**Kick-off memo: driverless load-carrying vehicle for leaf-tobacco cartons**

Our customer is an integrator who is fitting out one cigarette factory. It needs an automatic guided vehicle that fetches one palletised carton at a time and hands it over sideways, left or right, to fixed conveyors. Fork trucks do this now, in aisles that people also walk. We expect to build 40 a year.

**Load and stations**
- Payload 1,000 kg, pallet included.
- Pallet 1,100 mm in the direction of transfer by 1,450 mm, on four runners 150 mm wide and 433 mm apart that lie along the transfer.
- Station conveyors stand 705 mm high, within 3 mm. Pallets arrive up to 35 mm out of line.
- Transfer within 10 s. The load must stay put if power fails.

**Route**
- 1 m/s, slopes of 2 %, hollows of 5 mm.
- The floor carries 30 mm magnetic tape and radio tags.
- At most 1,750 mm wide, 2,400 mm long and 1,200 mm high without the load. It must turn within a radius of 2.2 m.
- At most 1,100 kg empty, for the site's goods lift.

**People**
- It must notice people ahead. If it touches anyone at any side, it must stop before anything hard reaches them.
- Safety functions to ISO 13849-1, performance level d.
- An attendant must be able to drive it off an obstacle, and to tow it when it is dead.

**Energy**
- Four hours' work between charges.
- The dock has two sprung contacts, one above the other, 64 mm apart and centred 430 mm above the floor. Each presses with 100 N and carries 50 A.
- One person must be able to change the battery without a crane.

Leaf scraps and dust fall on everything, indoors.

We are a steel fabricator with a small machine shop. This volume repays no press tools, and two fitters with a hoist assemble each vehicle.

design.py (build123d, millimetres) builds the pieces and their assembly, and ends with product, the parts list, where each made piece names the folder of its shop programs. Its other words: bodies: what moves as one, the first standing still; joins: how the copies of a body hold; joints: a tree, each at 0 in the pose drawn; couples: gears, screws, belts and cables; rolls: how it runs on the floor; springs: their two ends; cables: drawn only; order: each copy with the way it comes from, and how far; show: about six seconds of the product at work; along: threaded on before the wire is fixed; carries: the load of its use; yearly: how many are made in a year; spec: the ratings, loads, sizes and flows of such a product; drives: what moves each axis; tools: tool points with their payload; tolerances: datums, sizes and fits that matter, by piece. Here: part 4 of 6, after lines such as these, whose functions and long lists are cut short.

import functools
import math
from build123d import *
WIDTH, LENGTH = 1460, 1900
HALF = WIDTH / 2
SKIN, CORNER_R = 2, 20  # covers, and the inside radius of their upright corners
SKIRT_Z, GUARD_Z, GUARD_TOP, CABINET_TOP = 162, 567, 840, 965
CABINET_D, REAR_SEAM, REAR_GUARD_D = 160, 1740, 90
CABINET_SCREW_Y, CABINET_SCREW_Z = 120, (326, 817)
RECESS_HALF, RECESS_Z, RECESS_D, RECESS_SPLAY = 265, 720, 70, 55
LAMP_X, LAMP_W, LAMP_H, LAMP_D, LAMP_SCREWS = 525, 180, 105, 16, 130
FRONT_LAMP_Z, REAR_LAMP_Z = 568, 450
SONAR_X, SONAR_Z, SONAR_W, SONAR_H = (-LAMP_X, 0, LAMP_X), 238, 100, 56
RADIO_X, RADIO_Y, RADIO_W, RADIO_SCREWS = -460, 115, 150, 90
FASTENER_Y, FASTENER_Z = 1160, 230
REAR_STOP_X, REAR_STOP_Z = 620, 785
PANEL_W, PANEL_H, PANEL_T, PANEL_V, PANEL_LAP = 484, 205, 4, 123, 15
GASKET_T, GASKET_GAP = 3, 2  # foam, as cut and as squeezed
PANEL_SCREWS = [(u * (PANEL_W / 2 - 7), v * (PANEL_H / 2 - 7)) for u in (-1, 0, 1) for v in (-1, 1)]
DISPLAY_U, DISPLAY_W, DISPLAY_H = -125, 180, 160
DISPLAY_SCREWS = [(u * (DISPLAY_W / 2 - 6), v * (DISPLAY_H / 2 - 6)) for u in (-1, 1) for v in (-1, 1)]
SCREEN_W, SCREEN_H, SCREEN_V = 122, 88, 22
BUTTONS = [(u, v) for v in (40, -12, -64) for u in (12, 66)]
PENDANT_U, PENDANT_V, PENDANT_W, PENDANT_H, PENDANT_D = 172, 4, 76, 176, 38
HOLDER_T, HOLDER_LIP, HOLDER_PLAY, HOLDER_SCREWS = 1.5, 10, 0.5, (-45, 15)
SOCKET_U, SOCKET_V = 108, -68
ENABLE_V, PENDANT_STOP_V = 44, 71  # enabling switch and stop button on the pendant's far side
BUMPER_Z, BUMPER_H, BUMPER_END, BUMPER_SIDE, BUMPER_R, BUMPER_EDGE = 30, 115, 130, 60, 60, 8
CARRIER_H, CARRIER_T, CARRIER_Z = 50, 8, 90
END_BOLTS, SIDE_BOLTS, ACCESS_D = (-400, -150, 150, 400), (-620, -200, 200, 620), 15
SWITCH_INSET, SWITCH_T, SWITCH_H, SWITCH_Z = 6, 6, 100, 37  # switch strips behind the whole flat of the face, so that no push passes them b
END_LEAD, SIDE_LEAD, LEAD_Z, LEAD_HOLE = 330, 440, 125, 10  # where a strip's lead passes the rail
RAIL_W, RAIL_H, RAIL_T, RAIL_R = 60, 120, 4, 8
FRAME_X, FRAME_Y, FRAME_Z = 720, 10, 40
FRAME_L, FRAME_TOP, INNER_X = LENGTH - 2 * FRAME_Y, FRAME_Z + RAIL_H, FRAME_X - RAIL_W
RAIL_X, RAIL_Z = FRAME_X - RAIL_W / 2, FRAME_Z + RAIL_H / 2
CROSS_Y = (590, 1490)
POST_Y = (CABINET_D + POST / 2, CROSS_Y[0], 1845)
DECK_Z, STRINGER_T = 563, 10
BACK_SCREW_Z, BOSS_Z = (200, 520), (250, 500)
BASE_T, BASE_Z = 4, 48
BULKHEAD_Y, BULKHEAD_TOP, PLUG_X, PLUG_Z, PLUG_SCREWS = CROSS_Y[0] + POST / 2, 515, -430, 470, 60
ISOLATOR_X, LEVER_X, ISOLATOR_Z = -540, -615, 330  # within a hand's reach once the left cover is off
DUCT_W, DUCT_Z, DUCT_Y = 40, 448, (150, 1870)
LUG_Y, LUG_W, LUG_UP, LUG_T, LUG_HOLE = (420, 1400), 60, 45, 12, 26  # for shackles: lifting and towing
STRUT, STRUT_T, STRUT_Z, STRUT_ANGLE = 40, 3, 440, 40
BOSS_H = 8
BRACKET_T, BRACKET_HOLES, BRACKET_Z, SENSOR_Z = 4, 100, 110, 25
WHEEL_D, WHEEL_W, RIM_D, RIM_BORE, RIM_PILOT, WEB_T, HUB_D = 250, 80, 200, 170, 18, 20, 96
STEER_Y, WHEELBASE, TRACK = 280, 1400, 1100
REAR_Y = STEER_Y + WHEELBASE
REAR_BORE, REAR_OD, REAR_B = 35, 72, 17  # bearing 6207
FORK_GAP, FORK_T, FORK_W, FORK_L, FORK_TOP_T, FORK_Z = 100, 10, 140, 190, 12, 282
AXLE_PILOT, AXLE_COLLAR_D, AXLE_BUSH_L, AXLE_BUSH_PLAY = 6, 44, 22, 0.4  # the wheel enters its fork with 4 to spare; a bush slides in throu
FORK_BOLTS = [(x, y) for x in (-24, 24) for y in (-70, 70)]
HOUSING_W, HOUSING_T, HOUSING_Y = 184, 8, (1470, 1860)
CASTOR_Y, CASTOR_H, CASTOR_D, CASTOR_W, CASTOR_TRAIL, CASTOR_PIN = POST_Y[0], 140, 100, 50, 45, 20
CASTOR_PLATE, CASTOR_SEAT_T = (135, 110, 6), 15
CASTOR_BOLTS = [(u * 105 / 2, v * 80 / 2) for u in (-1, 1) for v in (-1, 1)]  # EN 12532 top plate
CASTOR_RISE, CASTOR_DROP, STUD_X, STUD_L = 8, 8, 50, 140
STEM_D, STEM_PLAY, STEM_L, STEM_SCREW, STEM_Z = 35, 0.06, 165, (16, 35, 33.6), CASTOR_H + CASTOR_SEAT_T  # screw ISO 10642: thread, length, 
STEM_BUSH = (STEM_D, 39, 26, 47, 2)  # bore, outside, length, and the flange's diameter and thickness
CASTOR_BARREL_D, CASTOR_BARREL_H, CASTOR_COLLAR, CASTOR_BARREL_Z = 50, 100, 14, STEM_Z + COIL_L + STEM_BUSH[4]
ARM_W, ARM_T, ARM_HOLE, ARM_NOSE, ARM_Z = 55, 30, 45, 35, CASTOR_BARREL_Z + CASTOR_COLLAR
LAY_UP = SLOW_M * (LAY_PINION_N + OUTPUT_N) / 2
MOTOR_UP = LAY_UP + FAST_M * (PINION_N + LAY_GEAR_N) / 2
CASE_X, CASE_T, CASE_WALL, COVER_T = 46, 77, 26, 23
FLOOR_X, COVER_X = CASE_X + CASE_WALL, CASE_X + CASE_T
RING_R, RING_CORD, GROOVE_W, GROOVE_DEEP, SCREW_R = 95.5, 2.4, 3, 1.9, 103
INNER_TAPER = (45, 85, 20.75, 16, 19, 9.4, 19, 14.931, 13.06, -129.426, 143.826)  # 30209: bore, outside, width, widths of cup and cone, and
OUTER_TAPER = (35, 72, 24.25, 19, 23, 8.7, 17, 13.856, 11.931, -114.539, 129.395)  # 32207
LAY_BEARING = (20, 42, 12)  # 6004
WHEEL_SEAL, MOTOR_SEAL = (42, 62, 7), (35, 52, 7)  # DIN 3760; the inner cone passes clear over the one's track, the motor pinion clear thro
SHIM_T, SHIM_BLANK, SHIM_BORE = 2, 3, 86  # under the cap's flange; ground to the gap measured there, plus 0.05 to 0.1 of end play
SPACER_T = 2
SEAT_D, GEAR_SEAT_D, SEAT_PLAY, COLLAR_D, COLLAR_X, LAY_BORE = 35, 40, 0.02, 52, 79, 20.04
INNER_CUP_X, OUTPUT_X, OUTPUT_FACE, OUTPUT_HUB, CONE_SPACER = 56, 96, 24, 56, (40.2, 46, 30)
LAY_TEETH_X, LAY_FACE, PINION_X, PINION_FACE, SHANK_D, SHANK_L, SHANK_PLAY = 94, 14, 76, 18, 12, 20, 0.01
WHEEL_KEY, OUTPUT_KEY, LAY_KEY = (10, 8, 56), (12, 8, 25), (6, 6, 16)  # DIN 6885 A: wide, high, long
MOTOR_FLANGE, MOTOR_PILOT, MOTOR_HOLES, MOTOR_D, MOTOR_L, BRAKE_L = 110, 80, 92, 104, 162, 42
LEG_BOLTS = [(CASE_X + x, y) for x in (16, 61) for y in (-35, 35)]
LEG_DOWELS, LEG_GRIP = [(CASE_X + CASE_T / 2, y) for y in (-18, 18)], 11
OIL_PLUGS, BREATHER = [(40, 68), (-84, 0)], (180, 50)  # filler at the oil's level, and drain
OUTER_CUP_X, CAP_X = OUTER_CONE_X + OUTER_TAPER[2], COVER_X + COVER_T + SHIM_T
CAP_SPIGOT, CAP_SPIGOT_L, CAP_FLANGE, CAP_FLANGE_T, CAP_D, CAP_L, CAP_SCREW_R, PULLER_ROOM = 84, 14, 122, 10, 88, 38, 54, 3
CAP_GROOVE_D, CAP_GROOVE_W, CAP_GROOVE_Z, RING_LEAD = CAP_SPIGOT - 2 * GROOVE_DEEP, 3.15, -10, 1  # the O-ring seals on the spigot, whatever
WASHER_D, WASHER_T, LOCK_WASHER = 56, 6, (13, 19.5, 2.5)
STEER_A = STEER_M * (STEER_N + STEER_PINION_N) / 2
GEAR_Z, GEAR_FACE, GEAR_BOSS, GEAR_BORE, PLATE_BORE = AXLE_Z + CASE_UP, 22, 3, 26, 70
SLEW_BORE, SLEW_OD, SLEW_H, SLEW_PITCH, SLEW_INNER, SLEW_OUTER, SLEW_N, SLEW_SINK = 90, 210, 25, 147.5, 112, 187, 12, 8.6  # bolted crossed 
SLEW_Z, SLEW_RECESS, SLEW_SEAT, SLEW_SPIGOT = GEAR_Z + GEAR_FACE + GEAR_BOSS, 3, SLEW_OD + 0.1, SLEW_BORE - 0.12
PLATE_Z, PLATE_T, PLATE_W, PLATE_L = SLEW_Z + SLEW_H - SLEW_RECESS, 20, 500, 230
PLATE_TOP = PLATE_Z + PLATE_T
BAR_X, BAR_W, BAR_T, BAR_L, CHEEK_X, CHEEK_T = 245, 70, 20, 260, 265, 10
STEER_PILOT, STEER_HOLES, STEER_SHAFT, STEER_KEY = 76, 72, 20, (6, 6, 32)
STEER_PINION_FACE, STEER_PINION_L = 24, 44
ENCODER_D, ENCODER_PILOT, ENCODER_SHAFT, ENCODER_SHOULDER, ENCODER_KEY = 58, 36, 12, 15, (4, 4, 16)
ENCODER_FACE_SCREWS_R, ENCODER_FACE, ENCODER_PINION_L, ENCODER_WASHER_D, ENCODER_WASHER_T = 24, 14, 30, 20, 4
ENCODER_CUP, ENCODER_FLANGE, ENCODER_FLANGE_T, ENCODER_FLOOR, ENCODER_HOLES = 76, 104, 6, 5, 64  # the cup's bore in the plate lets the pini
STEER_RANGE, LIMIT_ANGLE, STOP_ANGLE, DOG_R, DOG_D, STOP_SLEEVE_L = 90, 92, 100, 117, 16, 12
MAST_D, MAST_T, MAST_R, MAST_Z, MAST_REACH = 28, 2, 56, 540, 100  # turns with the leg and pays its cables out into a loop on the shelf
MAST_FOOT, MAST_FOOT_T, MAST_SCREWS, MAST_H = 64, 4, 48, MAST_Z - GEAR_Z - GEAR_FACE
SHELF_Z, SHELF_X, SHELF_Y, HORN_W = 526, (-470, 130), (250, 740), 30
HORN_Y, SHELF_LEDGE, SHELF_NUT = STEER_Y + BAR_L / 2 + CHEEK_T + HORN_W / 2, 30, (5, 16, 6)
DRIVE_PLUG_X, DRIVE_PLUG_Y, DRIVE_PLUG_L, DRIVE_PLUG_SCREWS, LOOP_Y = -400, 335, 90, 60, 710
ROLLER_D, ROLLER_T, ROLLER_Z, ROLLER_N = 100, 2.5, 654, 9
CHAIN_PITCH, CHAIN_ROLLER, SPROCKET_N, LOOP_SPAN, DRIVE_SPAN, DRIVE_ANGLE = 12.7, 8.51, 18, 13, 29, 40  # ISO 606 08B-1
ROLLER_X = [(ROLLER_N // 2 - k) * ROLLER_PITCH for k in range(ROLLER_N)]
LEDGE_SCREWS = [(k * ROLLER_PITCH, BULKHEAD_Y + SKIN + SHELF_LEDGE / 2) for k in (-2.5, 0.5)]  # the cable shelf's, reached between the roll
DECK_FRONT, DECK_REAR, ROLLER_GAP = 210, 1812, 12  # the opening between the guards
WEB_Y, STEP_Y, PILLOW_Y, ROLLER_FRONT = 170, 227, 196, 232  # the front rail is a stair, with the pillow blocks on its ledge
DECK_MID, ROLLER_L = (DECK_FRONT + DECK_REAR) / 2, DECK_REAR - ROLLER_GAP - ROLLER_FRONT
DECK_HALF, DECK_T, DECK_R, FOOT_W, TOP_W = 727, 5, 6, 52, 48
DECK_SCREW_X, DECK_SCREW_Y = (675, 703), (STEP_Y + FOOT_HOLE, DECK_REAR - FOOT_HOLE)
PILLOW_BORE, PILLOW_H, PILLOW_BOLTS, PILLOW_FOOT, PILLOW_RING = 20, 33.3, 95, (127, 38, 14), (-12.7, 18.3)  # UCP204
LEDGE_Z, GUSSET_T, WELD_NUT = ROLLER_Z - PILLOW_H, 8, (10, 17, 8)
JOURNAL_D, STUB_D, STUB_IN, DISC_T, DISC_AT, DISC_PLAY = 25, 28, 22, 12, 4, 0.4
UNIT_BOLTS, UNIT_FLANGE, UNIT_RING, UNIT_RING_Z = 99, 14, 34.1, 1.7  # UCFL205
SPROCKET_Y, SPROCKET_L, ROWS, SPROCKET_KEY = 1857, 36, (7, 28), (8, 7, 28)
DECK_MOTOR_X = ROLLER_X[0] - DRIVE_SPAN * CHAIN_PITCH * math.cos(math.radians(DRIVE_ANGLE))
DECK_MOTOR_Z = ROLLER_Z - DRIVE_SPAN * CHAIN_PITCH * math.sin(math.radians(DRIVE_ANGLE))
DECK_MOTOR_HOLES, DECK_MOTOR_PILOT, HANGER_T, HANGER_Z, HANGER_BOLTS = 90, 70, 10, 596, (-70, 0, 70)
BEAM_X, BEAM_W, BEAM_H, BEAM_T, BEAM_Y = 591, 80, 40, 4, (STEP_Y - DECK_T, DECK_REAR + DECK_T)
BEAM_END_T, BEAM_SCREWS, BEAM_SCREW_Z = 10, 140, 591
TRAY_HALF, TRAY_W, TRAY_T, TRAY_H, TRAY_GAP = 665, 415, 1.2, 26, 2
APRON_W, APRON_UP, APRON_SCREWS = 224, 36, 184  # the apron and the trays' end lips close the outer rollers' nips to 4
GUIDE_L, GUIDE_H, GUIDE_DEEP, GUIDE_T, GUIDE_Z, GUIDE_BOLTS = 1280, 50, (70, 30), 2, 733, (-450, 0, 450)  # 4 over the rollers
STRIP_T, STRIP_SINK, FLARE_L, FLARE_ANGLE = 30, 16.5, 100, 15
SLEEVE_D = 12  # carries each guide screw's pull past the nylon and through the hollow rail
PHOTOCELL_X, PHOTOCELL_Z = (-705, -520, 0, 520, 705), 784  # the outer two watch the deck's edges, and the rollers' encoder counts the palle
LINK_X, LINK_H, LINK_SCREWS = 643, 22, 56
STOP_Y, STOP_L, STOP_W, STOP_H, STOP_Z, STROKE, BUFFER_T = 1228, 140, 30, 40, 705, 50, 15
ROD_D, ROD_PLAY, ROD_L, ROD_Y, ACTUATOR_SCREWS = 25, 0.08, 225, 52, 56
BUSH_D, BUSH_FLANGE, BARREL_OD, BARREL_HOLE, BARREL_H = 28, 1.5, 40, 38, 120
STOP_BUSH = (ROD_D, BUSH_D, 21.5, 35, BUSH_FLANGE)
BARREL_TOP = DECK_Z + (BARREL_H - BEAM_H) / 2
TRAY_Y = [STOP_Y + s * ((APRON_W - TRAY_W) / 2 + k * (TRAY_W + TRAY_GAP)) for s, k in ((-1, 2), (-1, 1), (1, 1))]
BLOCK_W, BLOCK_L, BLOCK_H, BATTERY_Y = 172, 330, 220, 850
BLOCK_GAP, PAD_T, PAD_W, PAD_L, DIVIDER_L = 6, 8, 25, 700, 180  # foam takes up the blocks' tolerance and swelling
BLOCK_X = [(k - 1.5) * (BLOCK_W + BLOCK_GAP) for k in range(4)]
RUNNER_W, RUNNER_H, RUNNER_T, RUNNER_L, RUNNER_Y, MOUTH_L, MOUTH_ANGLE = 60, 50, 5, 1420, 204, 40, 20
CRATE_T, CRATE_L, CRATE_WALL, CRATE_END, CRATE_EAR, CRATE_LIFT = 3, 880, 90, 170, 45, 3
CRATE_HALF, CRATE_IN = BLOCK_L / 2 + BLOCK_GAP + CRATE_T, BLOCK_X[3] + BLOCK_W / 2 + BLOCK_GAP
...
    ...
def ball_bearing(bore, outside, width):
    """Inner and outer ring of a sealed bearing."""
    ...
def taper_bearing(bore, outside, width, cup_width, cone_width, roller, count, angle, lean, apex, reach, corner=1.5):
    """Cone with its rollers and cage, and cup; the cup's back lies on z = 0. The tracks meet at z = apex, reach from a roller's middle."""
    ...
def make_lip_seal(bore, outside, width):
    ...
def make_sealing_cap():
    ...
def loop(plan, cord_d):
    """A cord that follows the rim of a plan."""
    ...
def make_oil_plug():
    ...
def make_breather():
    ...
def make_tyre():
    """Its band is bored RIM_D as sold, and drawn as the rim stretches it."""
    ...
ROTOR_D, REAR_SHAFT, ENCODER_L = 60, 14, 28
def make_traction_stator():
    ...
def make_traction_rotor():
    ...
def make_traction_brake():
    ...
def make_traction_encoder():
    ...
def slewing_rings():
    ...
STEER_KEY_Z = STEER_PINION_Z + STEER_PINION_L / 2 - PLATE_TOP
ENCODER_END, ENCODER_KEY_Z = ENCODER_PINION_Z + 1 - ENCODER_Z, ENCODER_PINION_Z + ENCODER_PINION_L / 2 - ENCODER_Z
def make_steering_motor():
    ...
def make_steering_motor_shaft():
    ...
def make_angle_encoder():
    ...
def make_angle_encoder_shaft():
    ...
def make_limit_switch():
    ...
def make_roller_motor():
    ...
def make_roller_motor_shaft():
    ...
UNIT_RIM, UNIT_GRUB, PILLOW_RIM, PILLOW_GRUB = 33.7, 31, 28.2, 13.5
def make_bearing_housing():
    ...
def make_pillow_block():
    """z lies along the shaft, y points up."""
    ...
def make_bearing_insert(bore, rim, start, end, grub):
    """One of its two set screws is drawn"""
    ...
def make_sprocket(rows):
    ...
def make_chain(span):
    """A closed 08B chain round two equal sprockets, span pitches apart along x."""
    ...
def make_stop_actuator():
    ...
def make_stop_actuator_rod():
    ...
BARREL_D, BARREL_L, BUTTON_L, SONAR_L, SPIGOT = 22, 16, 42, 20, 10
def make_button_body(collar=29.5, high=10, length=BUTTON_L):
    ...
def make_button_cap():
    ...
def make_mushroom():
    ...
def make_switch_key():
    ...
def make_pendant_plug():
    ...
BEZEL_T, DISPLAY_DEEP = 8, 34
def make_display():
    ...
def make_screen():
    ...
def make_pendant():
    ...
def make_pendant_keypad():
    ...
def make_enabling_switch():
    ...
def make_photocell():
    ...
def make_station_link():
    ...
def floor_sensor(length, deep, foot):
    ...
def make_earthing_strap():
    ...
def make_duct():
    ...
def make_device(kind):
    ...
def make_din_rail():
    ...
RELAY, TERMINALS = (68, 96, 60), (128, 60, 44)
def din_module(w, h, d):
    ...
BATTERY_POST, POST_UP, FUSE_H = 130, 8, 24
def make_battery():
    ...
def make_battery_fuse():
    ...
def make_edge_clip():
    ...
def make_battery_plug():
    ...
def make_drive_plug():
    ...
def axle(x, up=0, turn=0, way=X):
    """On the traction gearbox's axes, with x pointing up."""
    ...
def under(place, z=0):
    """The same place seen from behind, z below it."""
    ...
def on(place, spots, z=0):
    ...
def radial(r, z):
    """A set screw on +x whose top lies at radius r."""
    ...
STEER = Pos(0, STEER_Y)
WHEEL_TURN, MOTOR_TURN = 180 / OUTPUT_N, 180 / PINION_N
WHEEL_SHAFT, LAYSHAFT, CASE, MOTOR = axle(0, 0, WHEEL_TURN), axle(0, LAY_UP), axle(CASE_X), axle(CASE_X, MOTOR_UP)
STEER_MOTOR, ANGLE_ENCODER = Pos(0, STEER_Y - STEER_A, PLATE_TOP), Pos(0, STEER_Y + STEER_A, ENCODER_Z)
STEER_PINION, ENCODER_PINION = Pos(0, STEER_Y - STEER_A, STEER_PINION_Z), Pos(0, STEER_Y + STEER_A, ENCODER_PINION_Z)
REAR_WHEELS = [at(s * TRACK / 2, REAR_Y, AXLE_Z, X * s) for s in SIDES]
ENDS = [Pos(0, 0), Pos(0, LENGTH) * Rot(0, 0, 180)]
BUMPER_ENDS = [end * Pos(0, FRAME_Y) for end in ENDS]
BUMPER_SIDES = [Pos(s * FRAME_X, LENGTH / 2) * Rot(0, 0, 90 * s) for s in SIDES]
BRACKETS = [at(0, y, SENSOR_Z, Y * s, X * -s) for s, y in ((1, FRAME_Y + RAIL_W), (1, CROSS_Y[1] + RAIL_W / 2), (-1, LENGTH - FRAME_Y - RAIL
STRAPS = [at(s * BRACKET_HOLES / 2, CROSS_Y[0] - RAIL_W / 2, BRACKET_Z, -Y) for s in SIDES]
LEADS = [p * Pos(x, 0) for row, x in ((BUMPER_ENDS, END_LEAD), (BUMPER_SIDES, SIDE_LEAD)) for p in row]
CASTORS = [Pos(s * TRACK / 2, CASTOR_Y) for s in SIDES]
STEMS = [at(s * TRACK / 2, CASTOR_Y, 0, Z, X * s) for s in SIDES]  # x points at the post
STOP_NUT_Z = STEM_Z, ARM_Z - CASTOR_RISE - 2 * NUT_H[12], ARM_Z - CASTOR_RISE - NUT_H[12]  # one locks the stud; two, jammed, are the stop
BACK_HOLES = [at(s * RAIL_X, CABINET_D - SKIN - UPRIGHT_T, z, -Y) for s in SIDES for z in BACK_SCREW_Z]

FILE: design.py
STRUT_RUN, STRUT_WAY = (INNER_X - CHEEK_X - CHEEK_T / 2) / 2, X.rotate(Axis.Y, STRUT_ANGLE)
STRUTS = [at(s * (INNER_X - STRUT_RUN), STEER_Y, STRUT_Z + STRUT_RUN * STRUT_WAY.Z / STRUT_WAY.X, Y * -s, Vector(s * STRUT_WAY.X, 0, STRUT_WAY.Z)) for s in SIDES]
MAST, DRIVE_PLUG = STEER * Pos(0, 0, GEAR_Z + GEAR_FACE), Pos(DRIVE_PLUG_X, DRIVE_PLUG_Y, SHELF_Z + SKIN)
BRACKET_BOLTS = [b * Pos(u, BRACKET_Z - SENSOR_Z, BRACKET_T) for b in BRACKETS for u, _ in pair(BRACKET_HOLES)] + [p * Pos(0, 0, 3) for p in STRAPS]
GUIDES = [at(0, y, GUIDE_Z, Z, X * s) for s, y in ((1, WEB_Y), (-1, DECK_REAR))]
GUIDE_HOLES = [[guide * at(x, deep + STRIP_T - STRIP_SINK, 0, Y) for x in GUIDE_BOLTS] for guide, deep in zip(GUIDES, GUIDE_DEEP)]  # under the washers
SLEEVE_L = [deep - GUIDE_T + STRIP_T - STRIP_SINK for deep in GUIDE_DEEP]
TUBE_ENDS = [[at(x, y, ROLLER_Z, Y * s, Z) for x in ROLLER_X] for s, y in zip(SIDES, (ROLLER_FRONT, ROLLER_FRONT + ROLLER_L))]
PILLOWS, UNITS = ([at(x, y, ROLLER_Z, Y, -X) for x in ROLLER_X] for y in (PILLOW_Y, DECK_REAR + DECK_T))
PILLOW_INSERTS, INSERTS = ([unit * Rot(0, 0, 90) for unit in row] for row in (PILLOWS, UNITS))
ROLLER_MOTOR = at(DECK_MOTOR_X, DECK_REAR + DECK_T, DECK_MOTOR_Z, Y, Z)
SPROCKETS = [at(x, SPROCKET_Y, z, Y, Z) for x, z in (*((x, ROLLER_Z) for x in ROLLER_X), (DECK_MOTOR_X, DECK_MOTOR_Z))]
HANGER_HOLES = [at(DECK_MOTOR_X + x, DECK_REAR, HANGER_Z, Y) for x in HANGER_BOLTS]
STOPS = [Pos(s * BEAM_X, STOP_Y) for s in SIDES]
STOP_RODS = [stop * Pos(0, s * ROD_Y) for stop in STOPS for s in SIDES]
LINKS = [at(s * LINK_X, STOP_Y, DECK_Z + APRON_UP, -Z, X * s) for s in SIDES]
APRON_HOLES = [stop * Pos(0, v, DECK_Z) for stop in STOPS for v, _ in pair(APRON_SCREWS)]
PHOTOCELLS = [at(x, DECK_REAR, PHOTOCELL_Z, -Y) for x in PHOTOCELL_X]
PANEL = SLOPE.location * Pos(0, PANEL_V, SKIN + GASKET_GAP + PANEL_T)
DISPLAY, HOLDER, SOCKET = PANEL * Pos(DISPLAY_U, 0), PANEL * Pos(PENDANT_U, PENDANT_V), PANEL * Pos(SOCKET_U, SOCKET_V)
PENDANT = HOLDER * Pos(0, 0, HOLDER_T)
FRONT_STOP, KEY_SWITCH, *PUSH_BUTTONS = on(PANEL, BUTTONS)
REAR_STOP = at(REAR_STOP_X, LENGTH, REAR_STOP_Z, Y)
LAMPS = [end * at(s * LAMP_X, 0, z, -Y) for end, z in zip(ENDS, (FRONT_LAMP_Z, REAR_LAMP_Z)) for s in SIDES]
SONARS = [end * at(x, 0, SONAR_Z, -Y) for end in ENDS for x in SONAR_X]
RADIO, CHARGER = Pos(RADIO_X, RADIO_Y, CABINET_TOP), at(0, LENGTH, CHARGE_Z, Y)
LUGS = [under(p, PILLAR[2]) for p in on(CHARGER, CONTACT_MIDDLES, CHARGE_T - CONTACT_SINK)]
GEAR_PLATE = at(0, GEAR_PLATE_Y - GEAR_PLATE_T, 0, -Y)
BOARD = GEAR_PLATE * Pos(BOARD_X, BOARD_Z, BOARD_LIFT - GEAR_PLATE_T)
SAFETY_RELAY, TERMINAL_ROW = GEAR_PLATE * Pos(DIN_X - 68, DIN_Z), GEAR_PLATE * Pos(DIN_X + 36, DIN_Z)
PLUG, ISOLATOR = at(PLUG_X, BULKHEAD_Y + SKIN, PLUG_Z, Y), at(ISOLATOR_X, BULKHEAD_Y, ISOLATOR_Z, -Y)
LEVER = at(LEVER_X, BULKHEAD_Y, ISOLATOR_Z, -Y)
BULKHEAD_HOLES = on(PLUG, pair(PLUG_SCREWS)) + on(ISOLATOR, device_screws("isolator")) + on(LEVER, device_screws("brake lever"))
BATTERY_LOCKS = [Pos(-LOCK_X, BATTERY_Y + s * LOCK_Y) for s in SIDES]
BATTERY_TOP = CRATE_Z + CRATE_T + BLOCK_H
CLAMP_Z = BATTERY_TOP + BLOCK_GAP

TRAY_AXLES = [at(u * TRAY_WHEEL_X, BATTERY_Y + s * CRATE_HALF, TRACK_Z + TRAY_WHEEL[1] / 2, Y * s) for s in SIDES for u in SIDES]
CATCH = at(-CATCH_X, BATTERY_Y + RUNNER_Y, TRACK_Z + TRAY_WHEEL[1] / 2, Y)
PADS = [at(0, BATTERY_Y + s * (CRATE_HALF - CRATE_T), CRATE_Z + CRATE_WALL - PAD_W, Y * -s) for s in SIDES] + [at(0, BATTERY_Y, CLAMP_Z, -Z)]
DIVIDERS = [at(x - BLOCK_W / 2, BATTERY_Y, BATTERY_TOP - BLOCK_H / 2, -X) for x in BLOCK_X] + [at(BLOCK_X[3] + BLOCK_W / 2, BATTERY_Y, BATTERY_TOP - BLOCK_H / 2, X)]
BATTERY_FUSE = Pos(BLOCK_X[0], BATTERY_Y - BATTERY_POST, BATTERY_TOP + POST_UP)
LEFT_CHEEK = Plane((-RECESS_HALF, SKIN, RECESS_Z), x_dir=SLOPE.y_dir, z_dir=(CHEEK.z_dir.X, -CHEEK.z_dir.Y, -CHEEK.z_dir.Z))
LOAD_Z = ROLLER_Z + ROLLER_D / 2


def devices(kind):
    return [place * make_device(kind) for place in on(GEAR_PLATE, DEVICES[kind][4:])]


def fitted(name, places):
    return [place * make_standard(STANDARD[name]) for place in places]


def copies(piece, places):
    return [place * piece for place in places]


if __name__ == "__main__":
    inner_cone, inner_cup = taper_bearing(*INNER_TAPER)
    outer_cone, outer_cup = taper_bearing(*OUTER_TAPER)
    lay_inner, lay_outer = ball_bearing(*LAY_BEARING)
    rear_inner, rear_outer = ball_bearing(REAR_BORE, REAR_OD, REAR_B)
    tray_inner, tray_outer = ball_bearing(*TRAY_WHEEL)
    slew_inner, slew_outer = slewing_rings()
    castor_plate, castor_fork, castor_wheel = castor()
    plunger_body, plunger_pin = index_plunger()
    inner_taper, outer_taper = axle(INNER_CUP_X), axle(OUTER_CUP_X, way=-X)
    lay_bearings = [axle(x, LAY_UP) for x in (FLOOR_X - LAY_BEARING[2], COVER_X)]
    rear_bearings = [wheel * Pos(0, 0, z) for wheel in REAR_WHEELS for z in (-WHEEL_W / 2, WHEEL_W / 2 - REAR_B)]
    button_body, button_cap, panel_nut = make_button_body(), make_button_cap(), make_thin_nut(BARREL_D, 27, 6)
    assembly = Compound(children=[
        *copies(make_side_rail(), [at(s * RAIL_X, LENGTH / 2, RAIL_Z, Z, X * s) for s in SIDES]),  # Side rail
        *copies(make_end_rail(), [end * Pos(0, RAIL_W / 2, RAIL_Z) for end in BUMPER_ENDS]),  # End rail
        *copies(make_cross_member(), [at(0, y, RAIL_Z, Z, X * s) for s, y in zip(SIDES, CROSS_Y)]),  # Cross member
        *copies(make_post(), [Pos(s * RAIL_X, y, FRAME_TOP) for s in SIDES for y in POST_Y]),  # Post
        *copies(make_stringer(), [at(s * RAIL_X, CABINET_D, DECK_Z - STRINGER_T / 2, Z * s, X * s) for s in SIDES]),  # Stringer
        Pos(0, sum(CROSS_Y) / 2, BASE_Z) * make_base_plate(),  # Base plate-1
        at(0, BULKHEAD_Y + SKIN, FRAME_TOP, -Y) * make_bulkhead(),  # Bulkhead-1
        *copies(make_bridge_cheek(), [at(s * CHEEK_X, STEER_Y, FRAME_TOP, X, Y) for s in SIDES]),  # Bridge cheek
        *copies(make_bridge_bar(), [at(s * BAR_X, STEER_Y, PLATE_TOP + BAR_T / 2, Z, X * s) for s in SIDES]),  # Bridge bar
        *copies(make_bridge_strut(), STRUTS),  # Bridge strut
        *copies(make_ring(*SHELF_NUT), [at(x, y, SHELF_Z - SKIN, -Z) for x, y in LEDGE_SCREWS]),  # Shelf nut
        Pos(0, 0, SHELF_Z) * make_cable_shelf(),  # Cable shelf-1
        *fitted("Shelf screw", on(Pos(0, 0, SHELF_Z), SHELF_SCREWS, SKIN)),  # Shelf screw
        *copies(make_castor_arm(), [p * Pos(0, 0, ARM_Z) for p in STEMS]),  # Castor arm
        *copies(make_castor_barrel(), [p * Pos(0, 0, CASTOR_BARREL_Z + CASTOR_BARREL_H) for p in STEMS]),  # Castor barrel
        *copies(make_lifting_lug(), [at(s * RAIL_X, y, FRAME_TOP + LUG_UP, X, Y) for s in SIDES for y in LUG_Y]),  # Lifting lug
        *copies(make_wheel_housing(), [Pos(s * TRACK / 2, REAR_Y, FORK_Z) for s in SIDES]),  # Wheel housing
        *copies(make_battery_runner(), [at(0, BATTERY_Y + s * RUNNER_Y, FRAME_TOP, Z, X * -s) for s in SIDES]),  # Battery runner
        Pos(CRATE_L / 2, BATTERY_Y, TRACK_Z) * make_battery_stop(),  # Battery stop-1
        CATCH * make_ring(*CATCH_BUSH),  # Catch bush-1
        *copies(make_keeper(), [at(s * RAIL_X, FASTENER_Y, FRAME_TOP, Y * -s, X * s) for s in SIDES]),  # Keeper
        *copies(make_ring(6, 16, BOSS_H), [at(s * FRAME_X, POST_Y[2], z, X * s) for s in SIDES for z in BOSS_Z] + [p * Pos(0, 0, FRAME_TOP - BOSS_H) for p in BATTERY_LOCKS]),  # Weld boss
        *copies(make_flanged_bush(*STEM_BUSH), [p * at(0, 0, z, way) for p in STEMS for z, way in ((CASTOR_BARREL_Z, -Z), (CASTOR_BARREL_Z + CASTOR_BARREL_H, Z))]),  # Castor bush
        *copies(make_castor_seat(), [p * Pos(0, 0, CASTOR_H) for p in STEMS]),  # Castor seat
        *copies(make_castor_stem(), [p * Pos(0, 0, STEM_Z) for p in STEMS]),  # Castor stem
        *copies(make_stem_screw(), [p * at(0, 0, CASTOR_H, -Z) for p in STEMS]),  # Stem screw
        *copies(make_castor_spring(), [p * Pos(0, 0, STEM_Z) for p in STEMS]),  # Castor spring
        *fitted("Castor stud", [p * Pos(STUD_X, 0, CASTOR_H + 1 + STUD_L) for p in STEMS]),  # Castor stud
        *fitted("Castor stop nut", [p * Pos(STUD_X, 0, z) for p in STEMS for z in STOP_NUT_Z]),  # Castor stop nut
        *fitted("Castor drop nut", [p * Pos(STUD_X, 0, ARM_Z + ARM_T + CASTOR_DROP) for p in STEMS]),  # Castor drop nut
        *copies(castor_plate, CASTORS),  # Castor plate
        *copies(castor_fork, CASTORS),  # Castor fork
        *copies(castor_wheel, CASTORS),  # Castor wheel
        *fitted("Castor screw", [under(p, CASTOR_PLATE[2]) for place in CASTORS for p in on(place, CASTOR_BOLTS, CASTOR_H)]),  # Castor screw
        *copies(make_end_bumper(), [p * Pos(0, 0, BUMPER_Z) for p in BUMPER_ENDS]),  # End bumper
        *copies(make_side_bumper(), [p * Pos(0, 0, BUMPER_Z) for p in BUMPER_SIDES]),  # Side bumper
        *copies(make_end_carrier(), [p * Pos(0, -CARRIER_T / 2, CARRIER_Z) for p in BUMPER_ENDS]),  # End carrier
        *copies(make_side_carrier(), [p * Pos(0, -CARRIER_T / 2, CARRIER_Z) for p in BUMPER_SIDES]),  # Side carrier
        *fitted("Bumper bolt", [p * at(x, RAIL_T, CARRIER_Z, Y) for row, bolts in ((BUMPER_ENDS, END_BOLTS), (BUMPER_SIDES, SIDE_BOLTS)) for p in row for x in bolts]),  # Bumper bolt
        *copies(make_switch_strip(END_STRETCH), [p * Pos(0, 0, SWITCH_Z) for p in BUMPER_ENDS]),  # End switch strip
        *copies(make_switch_strip(SIDE_STRETCH), [p * Pos(0, 0, SWITCH_Z) for p in BUMPER_SIDES]),  # Side switch strip
        *copies(make_end_backing(), [p * Pos(0, 0, SWITCH_Z) for p in BUMPER_ENDS]),  # End backing
        *copies(make_side_backing(), [p * Pos(0, 0, SWITCH_Z) for p in BUMPER_SIDES]),  # Side backing
        *copies(make_ring(6, LEAD_HOLE, RAIL_W + 2), [p * at(0, 0, LEAD_Z, Y) for p in LEADS]),  # Lead sleeve
        *copies(make_sensor_bracket(), BRACKETS),  # Sensor bracket
        *copies(make_earthing_strap(), STRAPS),  # Earthing strap
        *fitted("Bracket washer", BRACKET_BOLTS),  # Bracket washer
        *fitted("Bracket screw", [p * Pos(0, 0, WASHERS[4][2]) for p in BRACKET_BOLTS]),  # Bracket screw
        *copies(floor_sensor(160, 16, 16), [p * Pos(0, 0, BRACKET_T) for p in BRACKETS[::2]]),  # Tape sensor
        BRACKETS[1] * Pos(0, 0, BRACKET_T) * floor_sensor(120, 70, 6),  # Tag reader-1
        *fitted("Tape sensor screw", [p for bracket in BRACKETS[::2] for p in on(bracket * Pos(0, 10), pair(BRACKET_HOLES), BRACKET_T + 16)]),  # Tape sensor screw
        *fitted("Tag reader screw", on(BRACKETS[1] * Pos(0, 10), pair(BRACKET_HOLES), BRACKET_T + 6)),  # Tag reader screw
        *copies(make_duct(), [Pos(s * (INNER_X - DUCT_W / 2), 0, DUCT_Z + DUCT_W / 2) for s in SIDES]),  # Cable duct
        *fitted("Duct screw", [at(s * (INNER_X - 1.5), y, DUCT_Z + DUCT_W / 2, X * -s) for s in SIDES for y in POST_Y]),  # Duct screw

        *copies(make_fork_top(), [Pos(s * TRACK / 2, REAR_Y, FORK_Z - FORK_TOP_T) for s in SIDES]),  # Fork top
        *copies(make_fork_cheek(), [w * Pos(0, 0, -FORK_GAP / 2 - FORK_T) for w in REAR_WHEELS]),  # Fork cheek
        *copies(make_outer_fork_cheek(), [w * Pos(0, 0, FORK_GAP / 2) for w in REAR_WHEELS]),  # Outer fork cheek
        *fitted("Fork bolt", [Pos(s * TRACK / 2 + x, REAR_Y + y, FORK_Z + HOUSING_T) for s in SIDES for x, y in FORK_BOLTS]),  # Fork bolt
        *copies(make_rear_wheel(), REAR_WHEELS),  # Rear wheel
        *copies(make_tyre(), [WHEEL_SHAFT, *REAR_WHEELS]),  # Tyre
        *copies(make_rear_axle(), REAR_WHEELS),  # Rear axle
        *copies(rear_inner, rear_bearings),  # Rear bearing inner ring
        *copies(rear_outer, rear_bearings),  # Rear bearing outer ring
        *copies(make_axle_collar(), [w * Pos(0, 0, -FORK_GAP / 2) for w in REAR_WHEELS]),  # Axle collar
        *copies(make_axle_bush(), [w * Pos(0, 0, WHEEL_W / 2) for w in REAR_WHEELS]),  # Axle bush
        *fitted("Axle bolt", [w * Pos(0, 0, WHEEL_W / 2 + AXLE_BUSH_L) for w in REAR_WHEELS]),  # Axle bolt
        *fitted("Axle nut", [under(w, FORK_GAP / 2 + FORK_T) for w in REAR_WHEELS]),  # Axle nut

        CASE * make_gear_case(),  # Gear case-1
        axle(COVER_X) * make_gear_cover(),  # Gear cover-1
        axle(COVER_X - GROOVE_DEEP + RING_CORD / 2) * loop(oval(RING_R), RING_CORD),  # Cover O-ring-1
        *fitted("Gear cover screw", on(CASE, COVER_SCREWS, CASE_T + COVER_T)),  # Gear cover screw
        *fitted("Gear cover dowel", on(CASE, COVER_DOWELS, CASE_T - 10)),  # Gear cover dowel
        *copies(make_oil_plug(), on(CASE, OIL_PLUGS, CASE_T + COVER_T)),  # Oil plug
        CASE * Pos(*BREATHER, CASE_T + COVER_T) * make_breather(),  # Breather-1
        axle(CAP_X) * make_bearing_cap(),  # Bearing cap-1
        axle(CAP_X + CAP_GROOVE_Z + CAP_GROOVE_W / 2) * loop(annulus(1, CAP_GROOVE_D + RING_CORD), RING_CORD),  # Cap O-ring-1
        *fitted("Bearing cap screw", on(axle(CAP_X), CAP_SCREWS, CAP_FLANGE_T)),  # Bearing cap screw
        WHEEL_SHAFT * make_wheel_shaft(),  # Wheel shaft-1
        inner_taper * inner_cone,  # Inner taper cone-1
        inner_taper * inner_cup,  # Inner taper cup-1
        outer_taper * outer_cone,  # Outer taper cone-1
        outer_taper * outer_cup,  # Outer taper cup-1
        axle(CAP_X - SHIM_T) * make_shim(),  # Shim-1
        axle(COVER_X) * make_ring(*CONE_SPACER),  # Cone spacer-1
        CASE * make_lip_seal(*WHEEL_SEAL),  # Wheel seal-1
        axle(CASE_X + PILOT_DEEP, MOTOR_UP) * make_lip_seal(*MOTOR_SEAL),  # Motor seal-1
        axle(CASE_X, LAY_UP) * make_sealing_cap(),  # Sealing cap-1
        WHEEL_SHAFT * Pos(0, 0, OUTPUT_X) * make_output_gear(),  # Output gear-1
        WHEEL_SHAFT * keyseat(GEAR_SEAT_D, OUTPUT_KEY_X, OUTPUT_KEY).location * make_key(OUTPUT_KEY),  # Output key-1
        WHEEL_SHAFT * keyseat(SEAT_D, WHEEL_KEY_X, WHEEL_KEY).location * make_key(WHEEL_KEY),  # Wheel key-1
        WHEEL_SHAFT * make_drive_wheel(),  # Drive wheel-1
        under(WHEEL_SHAFT, WHEEL_W / 2) * make_end_washer(),  # End washer-1
        under(WHEEL_SHAFT, WHEEL_W / 2 + WASHER_T) * make_ring(*LOCK_WASHER),  # Lock washer-1
        *fitted("Wheel bolt", [under(WHEEL_SHAFT, WHEEL_W / 2 + WASHER_T + LOCK_WASHER[2])]),  # Wheel bolt
        LAYSHAFT * make_layshaft(),  # Layshaft-1
        axle(LAY_TEETH_X, LAY_UP, way=-X) * make_lay_gear(),  # Lay gear-1
        LAYSHAFT * keyseat(LAY_BEARING[0], LAY_KEY_X, LAY_KEY).location * make_key(LAY_KEY),  # Lay key-1
        axle(FLOOR_X, LAY_UP) * make_ring(LAY_BEARING[0] + 0.1, 26, SPACER_T),  # Lay spacer-1
        *copies(lay_inner, lay_bearings),  # Lay bearing inner ring
        *copies(lay_outer, lay_bearings),  # Lay bearing outer ring
        axle(PINION_X, MOTOR_UP, MOTOR_TURN) * make_motor_pinion(),  # Motor pinion-1
        axle(PINION_X - SHANK_L / 2, MOTOR_UP, MOTOR_TURN) * radial(-10, 0) * make_ring(2, 3, 20),  # Pinion pin-1
        MOTOR * make_traction_stator(),  # Traction stator-1
        MOTOR * Rot(0, 0, MOTOR_TURN) * make_traction_rotor(),  # Traction rotor-1
        MOTOR * Pos(0, 0, -MOTOR_L) * make_traction_brake(),  # Traction brake-1
        MOTOR * Pos(0, 0, -MOTOR_L - 7.1) * make_ring(REAR_SHAFT, 80, 7),  # Traction brake disc-1
        MOTOR * Pos(0, 0, -MOTOR_L - BRAKE_L) * make_traction_encoder(),  # Traction encoder-1
        *fitted("Motor screw", on(under(MOTOR, 12), square(MOTOR_HOLES))),  # Motor screw

        STEER * Pos(0, 0, GEAR_Z) * make_steering_gear(),  # Steering gear-1
        *fitted("Leg screw", on(STEER, LEG_BOLTS, GEAR_Z + LEG_GRIP)),  # Leg screw
        *fitted("Leg dowel", on(STEER, LEG_DOWELS, GEAR_Z - 12)),  # Leg dowel
        *fitted("Steering dog", on(STEER, [(0, DOG_R)], GEAR_Z + GEAR_FACE)),  # Steering dog
        STEER * Pos(0, 0, SLEW_Z) * slew_inner,  # Slewing inner ring-1
        STEER * Pos(0, 0, SLEW_Z) * slew_outer,  # Slewing outer ring-1
        *fitted("Inner ring screw", on(STEER, SLEW_SCREWS[SLEW_INNER], PLATE_TOP)),  # Inner ring screw
        *fitted("Outer ring screw", on(STEER, SLEW_SCREWS[SLEW_OUTER], SLEW_Z + SLEW_H - SLEW_SINK)),  # Outer ring screw
        STEER * Pos(0, 0, PLATE_Z) * make_steering_plate(),  # Steering plate-1
        *copies(make_ring(10.5, DOG_D, STOP_SLEEVE_L), on(STEER, STEER_STOPS, PLATE_Z - STOP_SLEEVE_L)),  # Steering stop sleeve
        *fitted("Steering stop", [under(p, STOP_SLEEVE_L) for p in on(STEER, STEER_STOPS, PLATE_Z)]),  # Steering stop
        *copies(make_limit_switch(), on(STEER, LIMITS, PLATE_TOP)),  # Limit switch
        *copies(make_thin_nut(12, 17, 4), on(STEER, LIMITS, PLATE_TOP) + on(STEER, LIMITS, PLATE_Z - 4)),  # Limit switch nut
        STEER_MOTOR * make_steering_motor(),  # Steering motor-1
        STEER_MOTOR * make_steering_motor_shaft(),  # Steering motor shaft-1
        STEER_MOTOR * keyseat(STEER_SHAFT, STEER_KEY_Z, STEER_KEY).location * make_key(STEER_KEY),  # Steering key-1
        STEER_PINION * make_steering_pinion(),  # Steering pinion-1
        *fitted("Pinion set screw", [STEER_PINION * radial(STEER_SHAFT / 2 + 2.5 + 8, STEER_PINION_L - 9)]),  # Pinion set screw
        *fitted("Steering motor screw", on(STEER, STEER_SCREWS, PLATE_TOP + 10)),  # Steering motor screw
        ANGLE_ENCODER * make_angle_encoder(),  # Angle encoder-1
        ANGLE_ENCODER * make_angle_encoder_shaft(),  # Angle encoder shaft-1
        ENCODER_PINION * make_encoder_pinion(),  # Encoder pinion-1
        ANGLE_ENCODER * keyseat(ENCODER_SHAFT, ENCODER_KEY_Z, ENCODER_KEY).location * make_key(ENCODER_KEY),  # Encoder key-1
        under(ENCODER_PINION) * make_encoder_washer(),  # Encoder washer-1
        *fitted("Encoder end screw", [under(ENCODER_PINION, ENCODER_WASHER_T)]),  # Encoder end screw
        STEER * Pos(0, STEER_A, PLATE_TOP) * make_encoder_flange(),  # Encoder flange-1
        *fitted("Encoder face screw", [under(p, ENCODER_FLOOR) for p in on(ANGLE_ENCODER, ENCODER_FACE_SCREWS)]),  # Encoder face screw
        *fitted("Encoder screw", on(STEER, ENCODER_SCREWS, PLATE_TOP + ENCODER_FLANGE_T)),  # Encoder screw
        *fitted("Bridge bolt", [under(p) for p in on(STEER, BRIDGE_BOLTS, PLATE_Z)]),  # Bridge bolt
        *fitted("Bridge dowel", on(STEER, BRIDGE_DOWELS, PLATE_TOP - 14)),  # Bridge dowel
        MAST * make_cable_mast(),  # Cable mast-1
        MAST * make_mast_foot(),  # Mast foot-1
        MAST * at(0, MAST_REACH, MAST_H, Y) * make_mast_grommet(),  # Mast grommet-1
        *fitted("Mast screw", on(MAST, pair(MAST_SCREWS), MAST_FOOT_T)),  # Mast screw
        DRIVE_PLUG * make_drive_plug(),  # Drive plug-1
        *fitted("Drive plug screw", on(DRIVE_PLUG, pair(DRIVE_PLUG_SCREWS), DEVICE_FOOT)),  # Drive plug screw
        *fitted("Drive plug nut", [under(p, SKIN) for p in on(DRIVE_PLUG, pair(DRIVE_PLUG_SCREWS))]),  # Drive plug nut

        Pos(0, 0) * make_front_deck_rail(),  # Front deck rail-1
        *copies(make_deck_gusset(), [at(s * RAIL_X, WEB_Y, DECK_Z, X, Y) for s in SIDES]),  # Deck gusset
        *copies(make_thin_nut(*WELD_NUT), [at(x, y, LEDGE_Z - DECK_T, -Z) for x, y in PILLOW_HOLES]),  # Weld nut
        Pos(0, 0) * make_rear_deck_rail(),  # Rear deck rail-1
        *copies(make_deck_beam(), [p * Pos(0, 0, DECK_Z - BEAM_H / 2) for p in STOPS]),  # Deck beam
        *copies(make_beam_end(), [at(u * BEAM_X, y, DECK_Z, Y * s, X * -s) for u in SIDES for s, y in zip(SIDES, BEAM_Y)]),  # Beam end
        *copies(make_stop_barrel(), [p * Pos(0, 0, BARREL_TOP) for p in STOP_RODS]),  # Stop barrel
        *fitted("Beam screw", [at(x, y, BEAM_SCREW_Z, Y * -s) for s, y in zip(SIDES, (STEP_Y, DECK_REAR)) for x in BEAM_HOLES]),  # Beam screw
        *fitted("Deck screw", [Pos(s * x, y, DECK_Z + DECK_T) for y in DECK_SCREW_Y for s in SIDES for x in DECK_SCREW_X]),  # Deck screw

        *copies(make_debris_tray(), [Pos(0, y, DECK_Z) for y in TRAY_Y]),  # Debris tray
        *fitted("Tray screw", [Pos(s * BEAM_X, y, DECK_Z + TRAY_T) for s in SIDES for y in TRAY_Y]),  # Tray screw
        Pos(0, STOP_Y, DECK_Z) * make_stop_apron(),  # Stop apron-1
        *copies(make_ring(CLEAR[4], 10, APRON_UP), APRON_HOLES),  # Apron spacer
        *fitted("Apron screw", [p * Pos(0, 0, APRON_UP + TRAY_T) for p in APRON_HOLES]),  # Apron screw
        *copies(make_station_link(), LINKS),  # Station link
        *fitted("Link screw", [under(link, TRAY_T) * Pos(0, v) for link in LINKS for v, _ in pair(LINK_SCREWS)]),  # Link screw
        *copies(make_roller_tube(), [at(x, ROLLER_FRONT + ROLLER_L / 2, ROLLER_Z, Y, Z) for x in ROLLER_X]),  # Roller tube
        *copies(make_roller_disc(), [end * Pos(0, 0, -DISC_AT - DISC_T) for ends in zip(*TUBE_ENDS) for end in ends]),  # Roller disc
        *copies(make_idle_stub(), TUBE_ENDS[0]),  # Idle stub
        *copies(make_drive_stub(), TUBE_ENDS[1]),  # Drive stub
        *copies(make_bearing_housing(), UNITS),  # Flange bearing
        *copies(make_bearing_insert(JOURNAL_D, UNIT_RIM, UNIT_RING_Z, UNIT_RING_Z + UNIT_RING, UNIT_GRUB), INSERTS),  # Flange bearing ring
        *copies(make_pillow_block(), PILLOWS),  # Pillow block
        *copies(make_bearing_insert(PILLOW_BORE, PILLOW_RIM, *PILLOW_RING, PILLOW_GRUB), PILLOW_INSERTS),  # Pillow block ring
        *fitted("Pillow washer", on(Pos(0, 0, LEDGE_Z), PILLOW_HOLES, PILLOW_FOOT[2])),  # Pillow washer
        *fitted("Pillow bolt", on(Pos(0, 0, LEDGE_Z), PILLOW_HOLES, PILLOW_FOOT[2] + WASHERS[10][2])),  # Pillow bolt
        *fitted("Bearing set screw", [p * radial(PILLOW_BORE / 2 + 5, PILLOW_GRUB) for p in PILLOW_INSERTS] + [p * radial(JOURNAL_D / 2 + 5, UNIT_GRUB) for p in INSERTS]),  # Bearing set screw
        *fitted("Bearing bolt", [p for unit in UNITS for p in on(under(unit, DECK_T), pair(UNIT_BOLTS))]),  # Bearing bolt
        *fitted("Bearing nut", [p for unit in UNITS for p in on(unit, pair(UNIT_BOLTS), UNIT_FLANGE)]),  # Bearing nut
        *copies(make_sprocket(ROWS), SPROCKETS[:-1]),  # Twin sprocket
        SPROCKETS[-1] * make_sprocket(ROWS[:1]),  # Motor sprocket-1
        *copies(make_key(SPROCKET_KEY), [p * keyseat(JOURNAL_D, SPROCKET_L / 2, SPROCKET_KEY).location for p in SPROCKETS]),  # Sprocket key
        *fitted("Sprocket set screw", [p * radial(JOURNAL_D / 2 + 3 + 8, SPROCKET_L / 2) for p in SPROCKETS]),  # Sprocket set screw
        *copies(make_chain(LOOP_SPAN), [at(x, SPROCKET_Y + ROWS[1 - k % 2], ROLLER_Z, Y) for k, x in enumerate(ROLLER_X[1:])]),  # Chain loop
        at(DECK_MOTOR_X, SPROCKET_Y + ROWS[0], DECK_MOTOR_Z, Y, X.rotate(Axis.Y, -DRIVE_ANGLE)) * make_chain(DRIVE_SPAN),  # Drive chain-1
        at(DECK_MOTOR_X, DECK_REAR + DECK_T + HANGER_T, DECK_MOTOR_Z, -Y) * make_motor_hanger(),  # Motor hanger-1
        *fitted("Hanger bolt", [under(p) for p in HANGER_HOLES]),  # Hanger bolt
        *fitted("Hanger washer", [p * Pos(0, 0, DECK_T + HANGER_T) for p in HANGER_HOLES]),  # Hanger washer
        *fitted("Hanger nut", [p * Pos(0, 0, DECK_T + HANGER_T + WASHERS[10][2]) for p in HANGER_HOLES]),  # Hanger nut
        ROLLER_MOTOR * make_roller_motor(),  # Roller motor-1
        ROLLER_MOTOR * make_roller_motor_shaft(),  # Roller motor shaft-1
        *fitted("Roller motor screw", on(ROLLER_MOTOR, square(DECK_MOTOR_HOLES), HANGER_T)),  # Roller motor screw
        GUIDES[0] * Pos(0, GUIDE_DEEP[0] / 2) * make_guide_rail(GUIDE_DEEP[0]),  # Front guide rail-1
        GUIDES[1] * Pos(0, GUIDE_DEEP[1] / 2) * make_guide_rail(GUIDE_DEEP[1]),  # Guide rail-1
        *copies(make_guide_strip(), [guide * Pos(0, deep) for guide, deep in zip(GUIDES, GUIDE_DEEP)]),  # Guide strip
        *copies(make_ring(CLEAR[8], SLEEVE_D, SLEEVE_L[0]), [under(p) for p in GUIDE_HOLES[0]]),  # Front guide sleeve
        *copies(make_ring(CLEAR[8], SLEEVE_D, SLEEVE_L[1]), [under(p) for p in GUIDE_HOLES[1]]),  # Guide sleeve
        *fitted("Guide washer", GUIDE_HOLES[0] + GUIDE_HOLES[1]),  # Guide washer
        *fitted("Front guide screw", [p * Pos(0, 0, WASHERS[8][2]) for p in GUIDE_HOLES[0]]),  # Front guide screw
        *fitted("Guide screw", [p * Pos(0, 0, WASHERS[8][2]) for p in GUIDE_HOLES[1]]),  # Guide screw
        *copies(make_photocell(), PHOTOCELLS),  # Photocell
        *copies(make_thin_nut(18, 24, 4), [under(p, DECK_T) for p in PHOTOCELLS]),  # Photocell nut
        *copies(make_stop_bar(), [p * Pos(0, 0, STOP_Z + STOP_H / 2) for p in STOPS]),  # Stop bar
        *copies(make_pad(STOP_H, STOP_L, BUFFER_T), [at(s * (BEAM_X - STOP_W / 2), STOP_Y, STOP_Z + STOP_H / 2, X * -s) for s in SIDES]),  # Stop buffer
        *copies(make_stop_rod(), [p * Pos(0, 0, STOP_Z) for p in STOP_RODS]),  # Stop rod
        *copies(make_flanged_bush(*STOP_BUSH), [p * Pos(0, 0, BARREL_TOP) for p in STOP_RODS] + [p * at(0, 0, BARREL_TOP - BARREL_H, -Z) for p in STOP_RODS]),  # Stop bush
        *copies(make_stop_spring(), [p * Pos(0, 0, BARREL_TOP + BUSH_FLANGE) for p in STOP_RODS]),  # Stop spring
        *fitted("Stop screw", [p * Pos(0, y, STOP_Z + STOP_H - 12) for p in STOPS for y in (-ROD_Y, 0, ROD_Y)]),  # Stop screw
        *copies(make_stop_actuator(), [p * Pos(0, 0, DECK_Z - BEAM_H) for p in STOPS]),  # Stop actuator
        *copies(make_stop_actuator_rod(), [p * Pos(0, 0, DECK_Z - BEAM_H) for p in STOPS]),  # Stop actuator rod
        *fitted("Actuator screw", [p * at(x, 0, DECK_Z - BEAM_H - 6, -Z) for p in STOPS for x, _ in pair(ACTUATOR_SCREWS)]),  # Actuator screw

        Pos(0, BATTERY_Y, CRATE_Z) * make_battery_tray(),  # Battery tray-1
        at(HANDLE_X, BATTERY_Y + HANDLE_Y[0], CRATE_Z + HANDLE_Z, Y) * make_battery_handle(),  # Battery handle-1
        *fitted("Tray wheel washer", TRAY_AXLES),  # Tray wheel washer
        *copies(tray_inner, [p * Pos(0, 0, WASHERS[10][2]) for p in TRAY_AXLES]),  # Tray wheel inner ring
        *copies(tray_outer, [p * Pos(0, 0, WASHERS[10][2]) for p in TRAY_AXLES]),  # Tray wheel outer ring
        *fitted("Tray wheel screw", [p * Pos(0, 0, WASHERS[10][2] + TRAY_WHEEL[2]) for p in TRAY_AXLES]),  # Tray wheel screw
        *fitted("Tray wheel nut", [under(p, CRATE_T) for p in TRAY_AXLES]),  # Tray wheel nut
        *copies(make_pad(PAD_L, PAD_W, PAD_T), PADS),  # Battery pad
        *copies(make_pad(DIVIDER_L, PAD_W, PAD_T), DIVIDERS),  # Battery divider
        *copies(make_battery(), [Pos(x, BATTERY_Y, CRATE_Z + CRATE_T) for x in BLOCK_X]),  # Battery
        BATTERY_FUSE * make_battery_fuse(),  # Battery fuse-1
        Pos(0, BATTERY_Y, CLAMP_Z + CLAMP_S / 2) * make_battery_clamp(),  # Battery clamp-1
        *fitted("Battery clamp screw", on(Pos(0, BATTERY_Y), pair(2 * CLAMP_X), CLAMP_Z + CLAMP_S)),  # Battery clamp screw
        *fitted("Battery clamp nut", [under(p, CRATE_T) for p in on(Pos(0, BATTERY_Y), pair(2 * CLAMP_X), CLAMP_Z)]),  # Battery clamp nut
        *copies(make_shoulder_screw(), [p * Pos(0, 0, TRACK_Z) for p in BATTERY_LOCKS]),  # Battery lock screw
        CATCH * Pos(0, 0, CATCH_BUSH[2]) * plunger_body,  # Battery catch-1
        CATCH * Pos(0, 0, CATCH_BUSH[2]) * plunger_pin,  # Battery catch pin-1
        PLUG * make_battery_plug(),  # Battery plug-1
        ISOLATOR * make_device("isolator"),  # Isolator-1
        LEVER * make_device("brake lever"),  # Brake lever-1
        *fitted("Bulkhead screw", [p * Pos(0, 0, DEVICE_FOOT) for p in BULKHEAD_HOLES]),  # Bulkhead screw
        *fitted("Bulkhead nut", [under(p, SKIN) for p in BULKHEAD_HOLES]),  # Bulkhead nut

        Pos(0, CABINET_D) * make_cabinet_back(),  # Cabinet back-1
        Pos(0, CABINET_D - SKIN / 2, PORTAL_TOP) * make_edge_clip(),  # Edge clip-1
        *copies(make_cabinet_upright(), [Pos(s * RAIL_X, CABINET_D - SKIN) for s in SIDES]),  # Cabinet upright
        *copies(make_ring(*HEAVY_WASHER), BACK_HOLES),  # Back washer
        *fitted("Back screw", [p * Pos(0, 0, HEAVY_WASHER[2]) for p in BACK_HOLES]),  # Back screw
        *fitted("Cabinet nut", [at(s * (HALF - 2 * SKIN - BACK_PLAY), CABINET_SCREW_Y, z, X * -s) for s in SIDES for z in CABINET_SCREW_Z]),  # Cabinet nut
        *fitted("Plate standoff", on(at(0, CABINET_D, 0, -Y), STANDOFFS)),  # Plate standoff
        GEAR_PLATE * Pos(0, 0, -GEAR_PLATE_T) * make_electrical_plate(),  # Electrical plate-1
        *fitted("Plate screw", on(GEAR_PLATE, STANDOFFS)),  # Plate screw
        *devices("traction amplifier"),  # Traction amplifier
        *devices("small amplifier"),  # Servo amplifier
        *devices("contactor"),  # Contactor
        *devices("fuse block"),  # Fuse block
        *devices("converter"),  # Converter
        *devices("computer"),  # Vehicle computer
        *devices("precharge"),  # Precharge unit
        *devices("safety controller"),  # Safety controller
        *devices("sounder"),  # Sounder
        GEAR_PLATE * Pos(DIN_X, DIN_Z) * make_din_rail(),  # DIN rail-1
        SAFETY_RELAY * din_module(*RELAY),  # Safety relay-1
        TERMINAL_ROW * din_module(*TERMINALS),  # Terminal row-1
        *fitted("Device screw", on(GEAR_PLATE, DEVICE_SCREWS, DEVICE_FOOT) + on(GEAR_PLATE, DIN_HOLES, 1)),  # Device screw
        BOARD * make_io_board(),  # IO board-1
        *fitted("Board standoff", on(BOARD, BOARD_HOLES, -BOARD_LIFT)),  # Board standoff
        *fitted("Board screw", on(BOARD, BOARD_HOLES, BOARD_T)),  # Board screw

        Pos(0, 0) * make_cabinet_shell(),  # Cabinet shell-1
        Pos(0, 0, CABINET_TOP - SKIN) * make_cabinet_top(),  # Cabinet top-1
        SLOPE.location * make_panel_slope(),  # Panel slope-1
        *fitted("Slope nut", [under(p) for p in on(SLOPE.location * Pos(0, PANEL_V), PANEL_SCREWS)]),  # Slope nut
        *copies(make_recess_cheek(), [LEFT_CHEEK.location * Pos(0, 0, SKIN / 2), CHEEK.location * Pos(0, 0, -SKIN / 2)]),  # Recess cheek
        *fitted("Cabinet screw", [at(s * HALF, CABINET_SCREW_Y, z, X * s) for s in SIDES for z in CABINET_SCREW_Z]),  # Cabinet screw
        PANEL * Pos(0, 0, -PANEL_T - GASKET_GAP) * make_panel_gasket(),  # Panel gasket-1
        PANEL * Pos(0, 0, -PANEL_T) * make_operator_panel(),  # Operator panel-1
        *fitted("Panel screw", on(PANEL, PANEL_SCREWS)),  # Panel screw
        DISPLAY * make_display(),  # Display-1
        DISPLAY * Pos(0, SCREEN_V, BEZEL_T - 4) * make_screen(),  # Display screen-1
        *fitted("Display screw", on(DISPLAY, DISPLAY_SCREWS, BEZEL_T)),  # Display screw
        *copies(button_body, [FRONT_STOP, REAR_STOP]),  # Stop button
        *copies(make_mushroom(), [FRONT_STOP, REAR_STOP]),  # Stop button head
        KEY_SWITCH * button_body,  # Key switch-1
        KEY_SWITCH * make_switch_key(),  # Key switch key-1
        *copies(button_body, PUSH_BUTTONS),  # Push button
        PUSH_BUTTONS[0] * button_cap,  # Reset cap-1
        PUSH_BUTTONS[1] * button_cap,  # Start cap-1
        PUSH_BUTTONS[2] * button_cap,  # Halt cap-1
        PUSH_BUTTONS[3] * button_cap,  # Power cap-1
        SOCKET * make_pendant_plug(),  # Pendant socket-1
        *copies(panel_nut, [under(p, PANEL_T) for p in (FRONT_STOP, KEY_SWITCH, *PUSH_BUTTONS, SOCKET)] + [under(p, SKIN) for p in (*SONARS, REAR_STOP)]),  # Panel nut
        HOLDER * make_pendant_holder(),  # Pendant holder-1
        *fitted("Holder screw", on(PENDANT, [(0, v) for v in HOLDER_SCREWS])),  # Holder screw
        PENDANT * make_pendant(),  # Pendant-1
        PENDANT * make_pendant_keypad(),  # Pendant keypad-1
        PENDANT * at(PENDANT_W / 2, ENABLE_V, PENDANT_D / 2, X) * make_enabling_switch(),  # Enabling switch-1
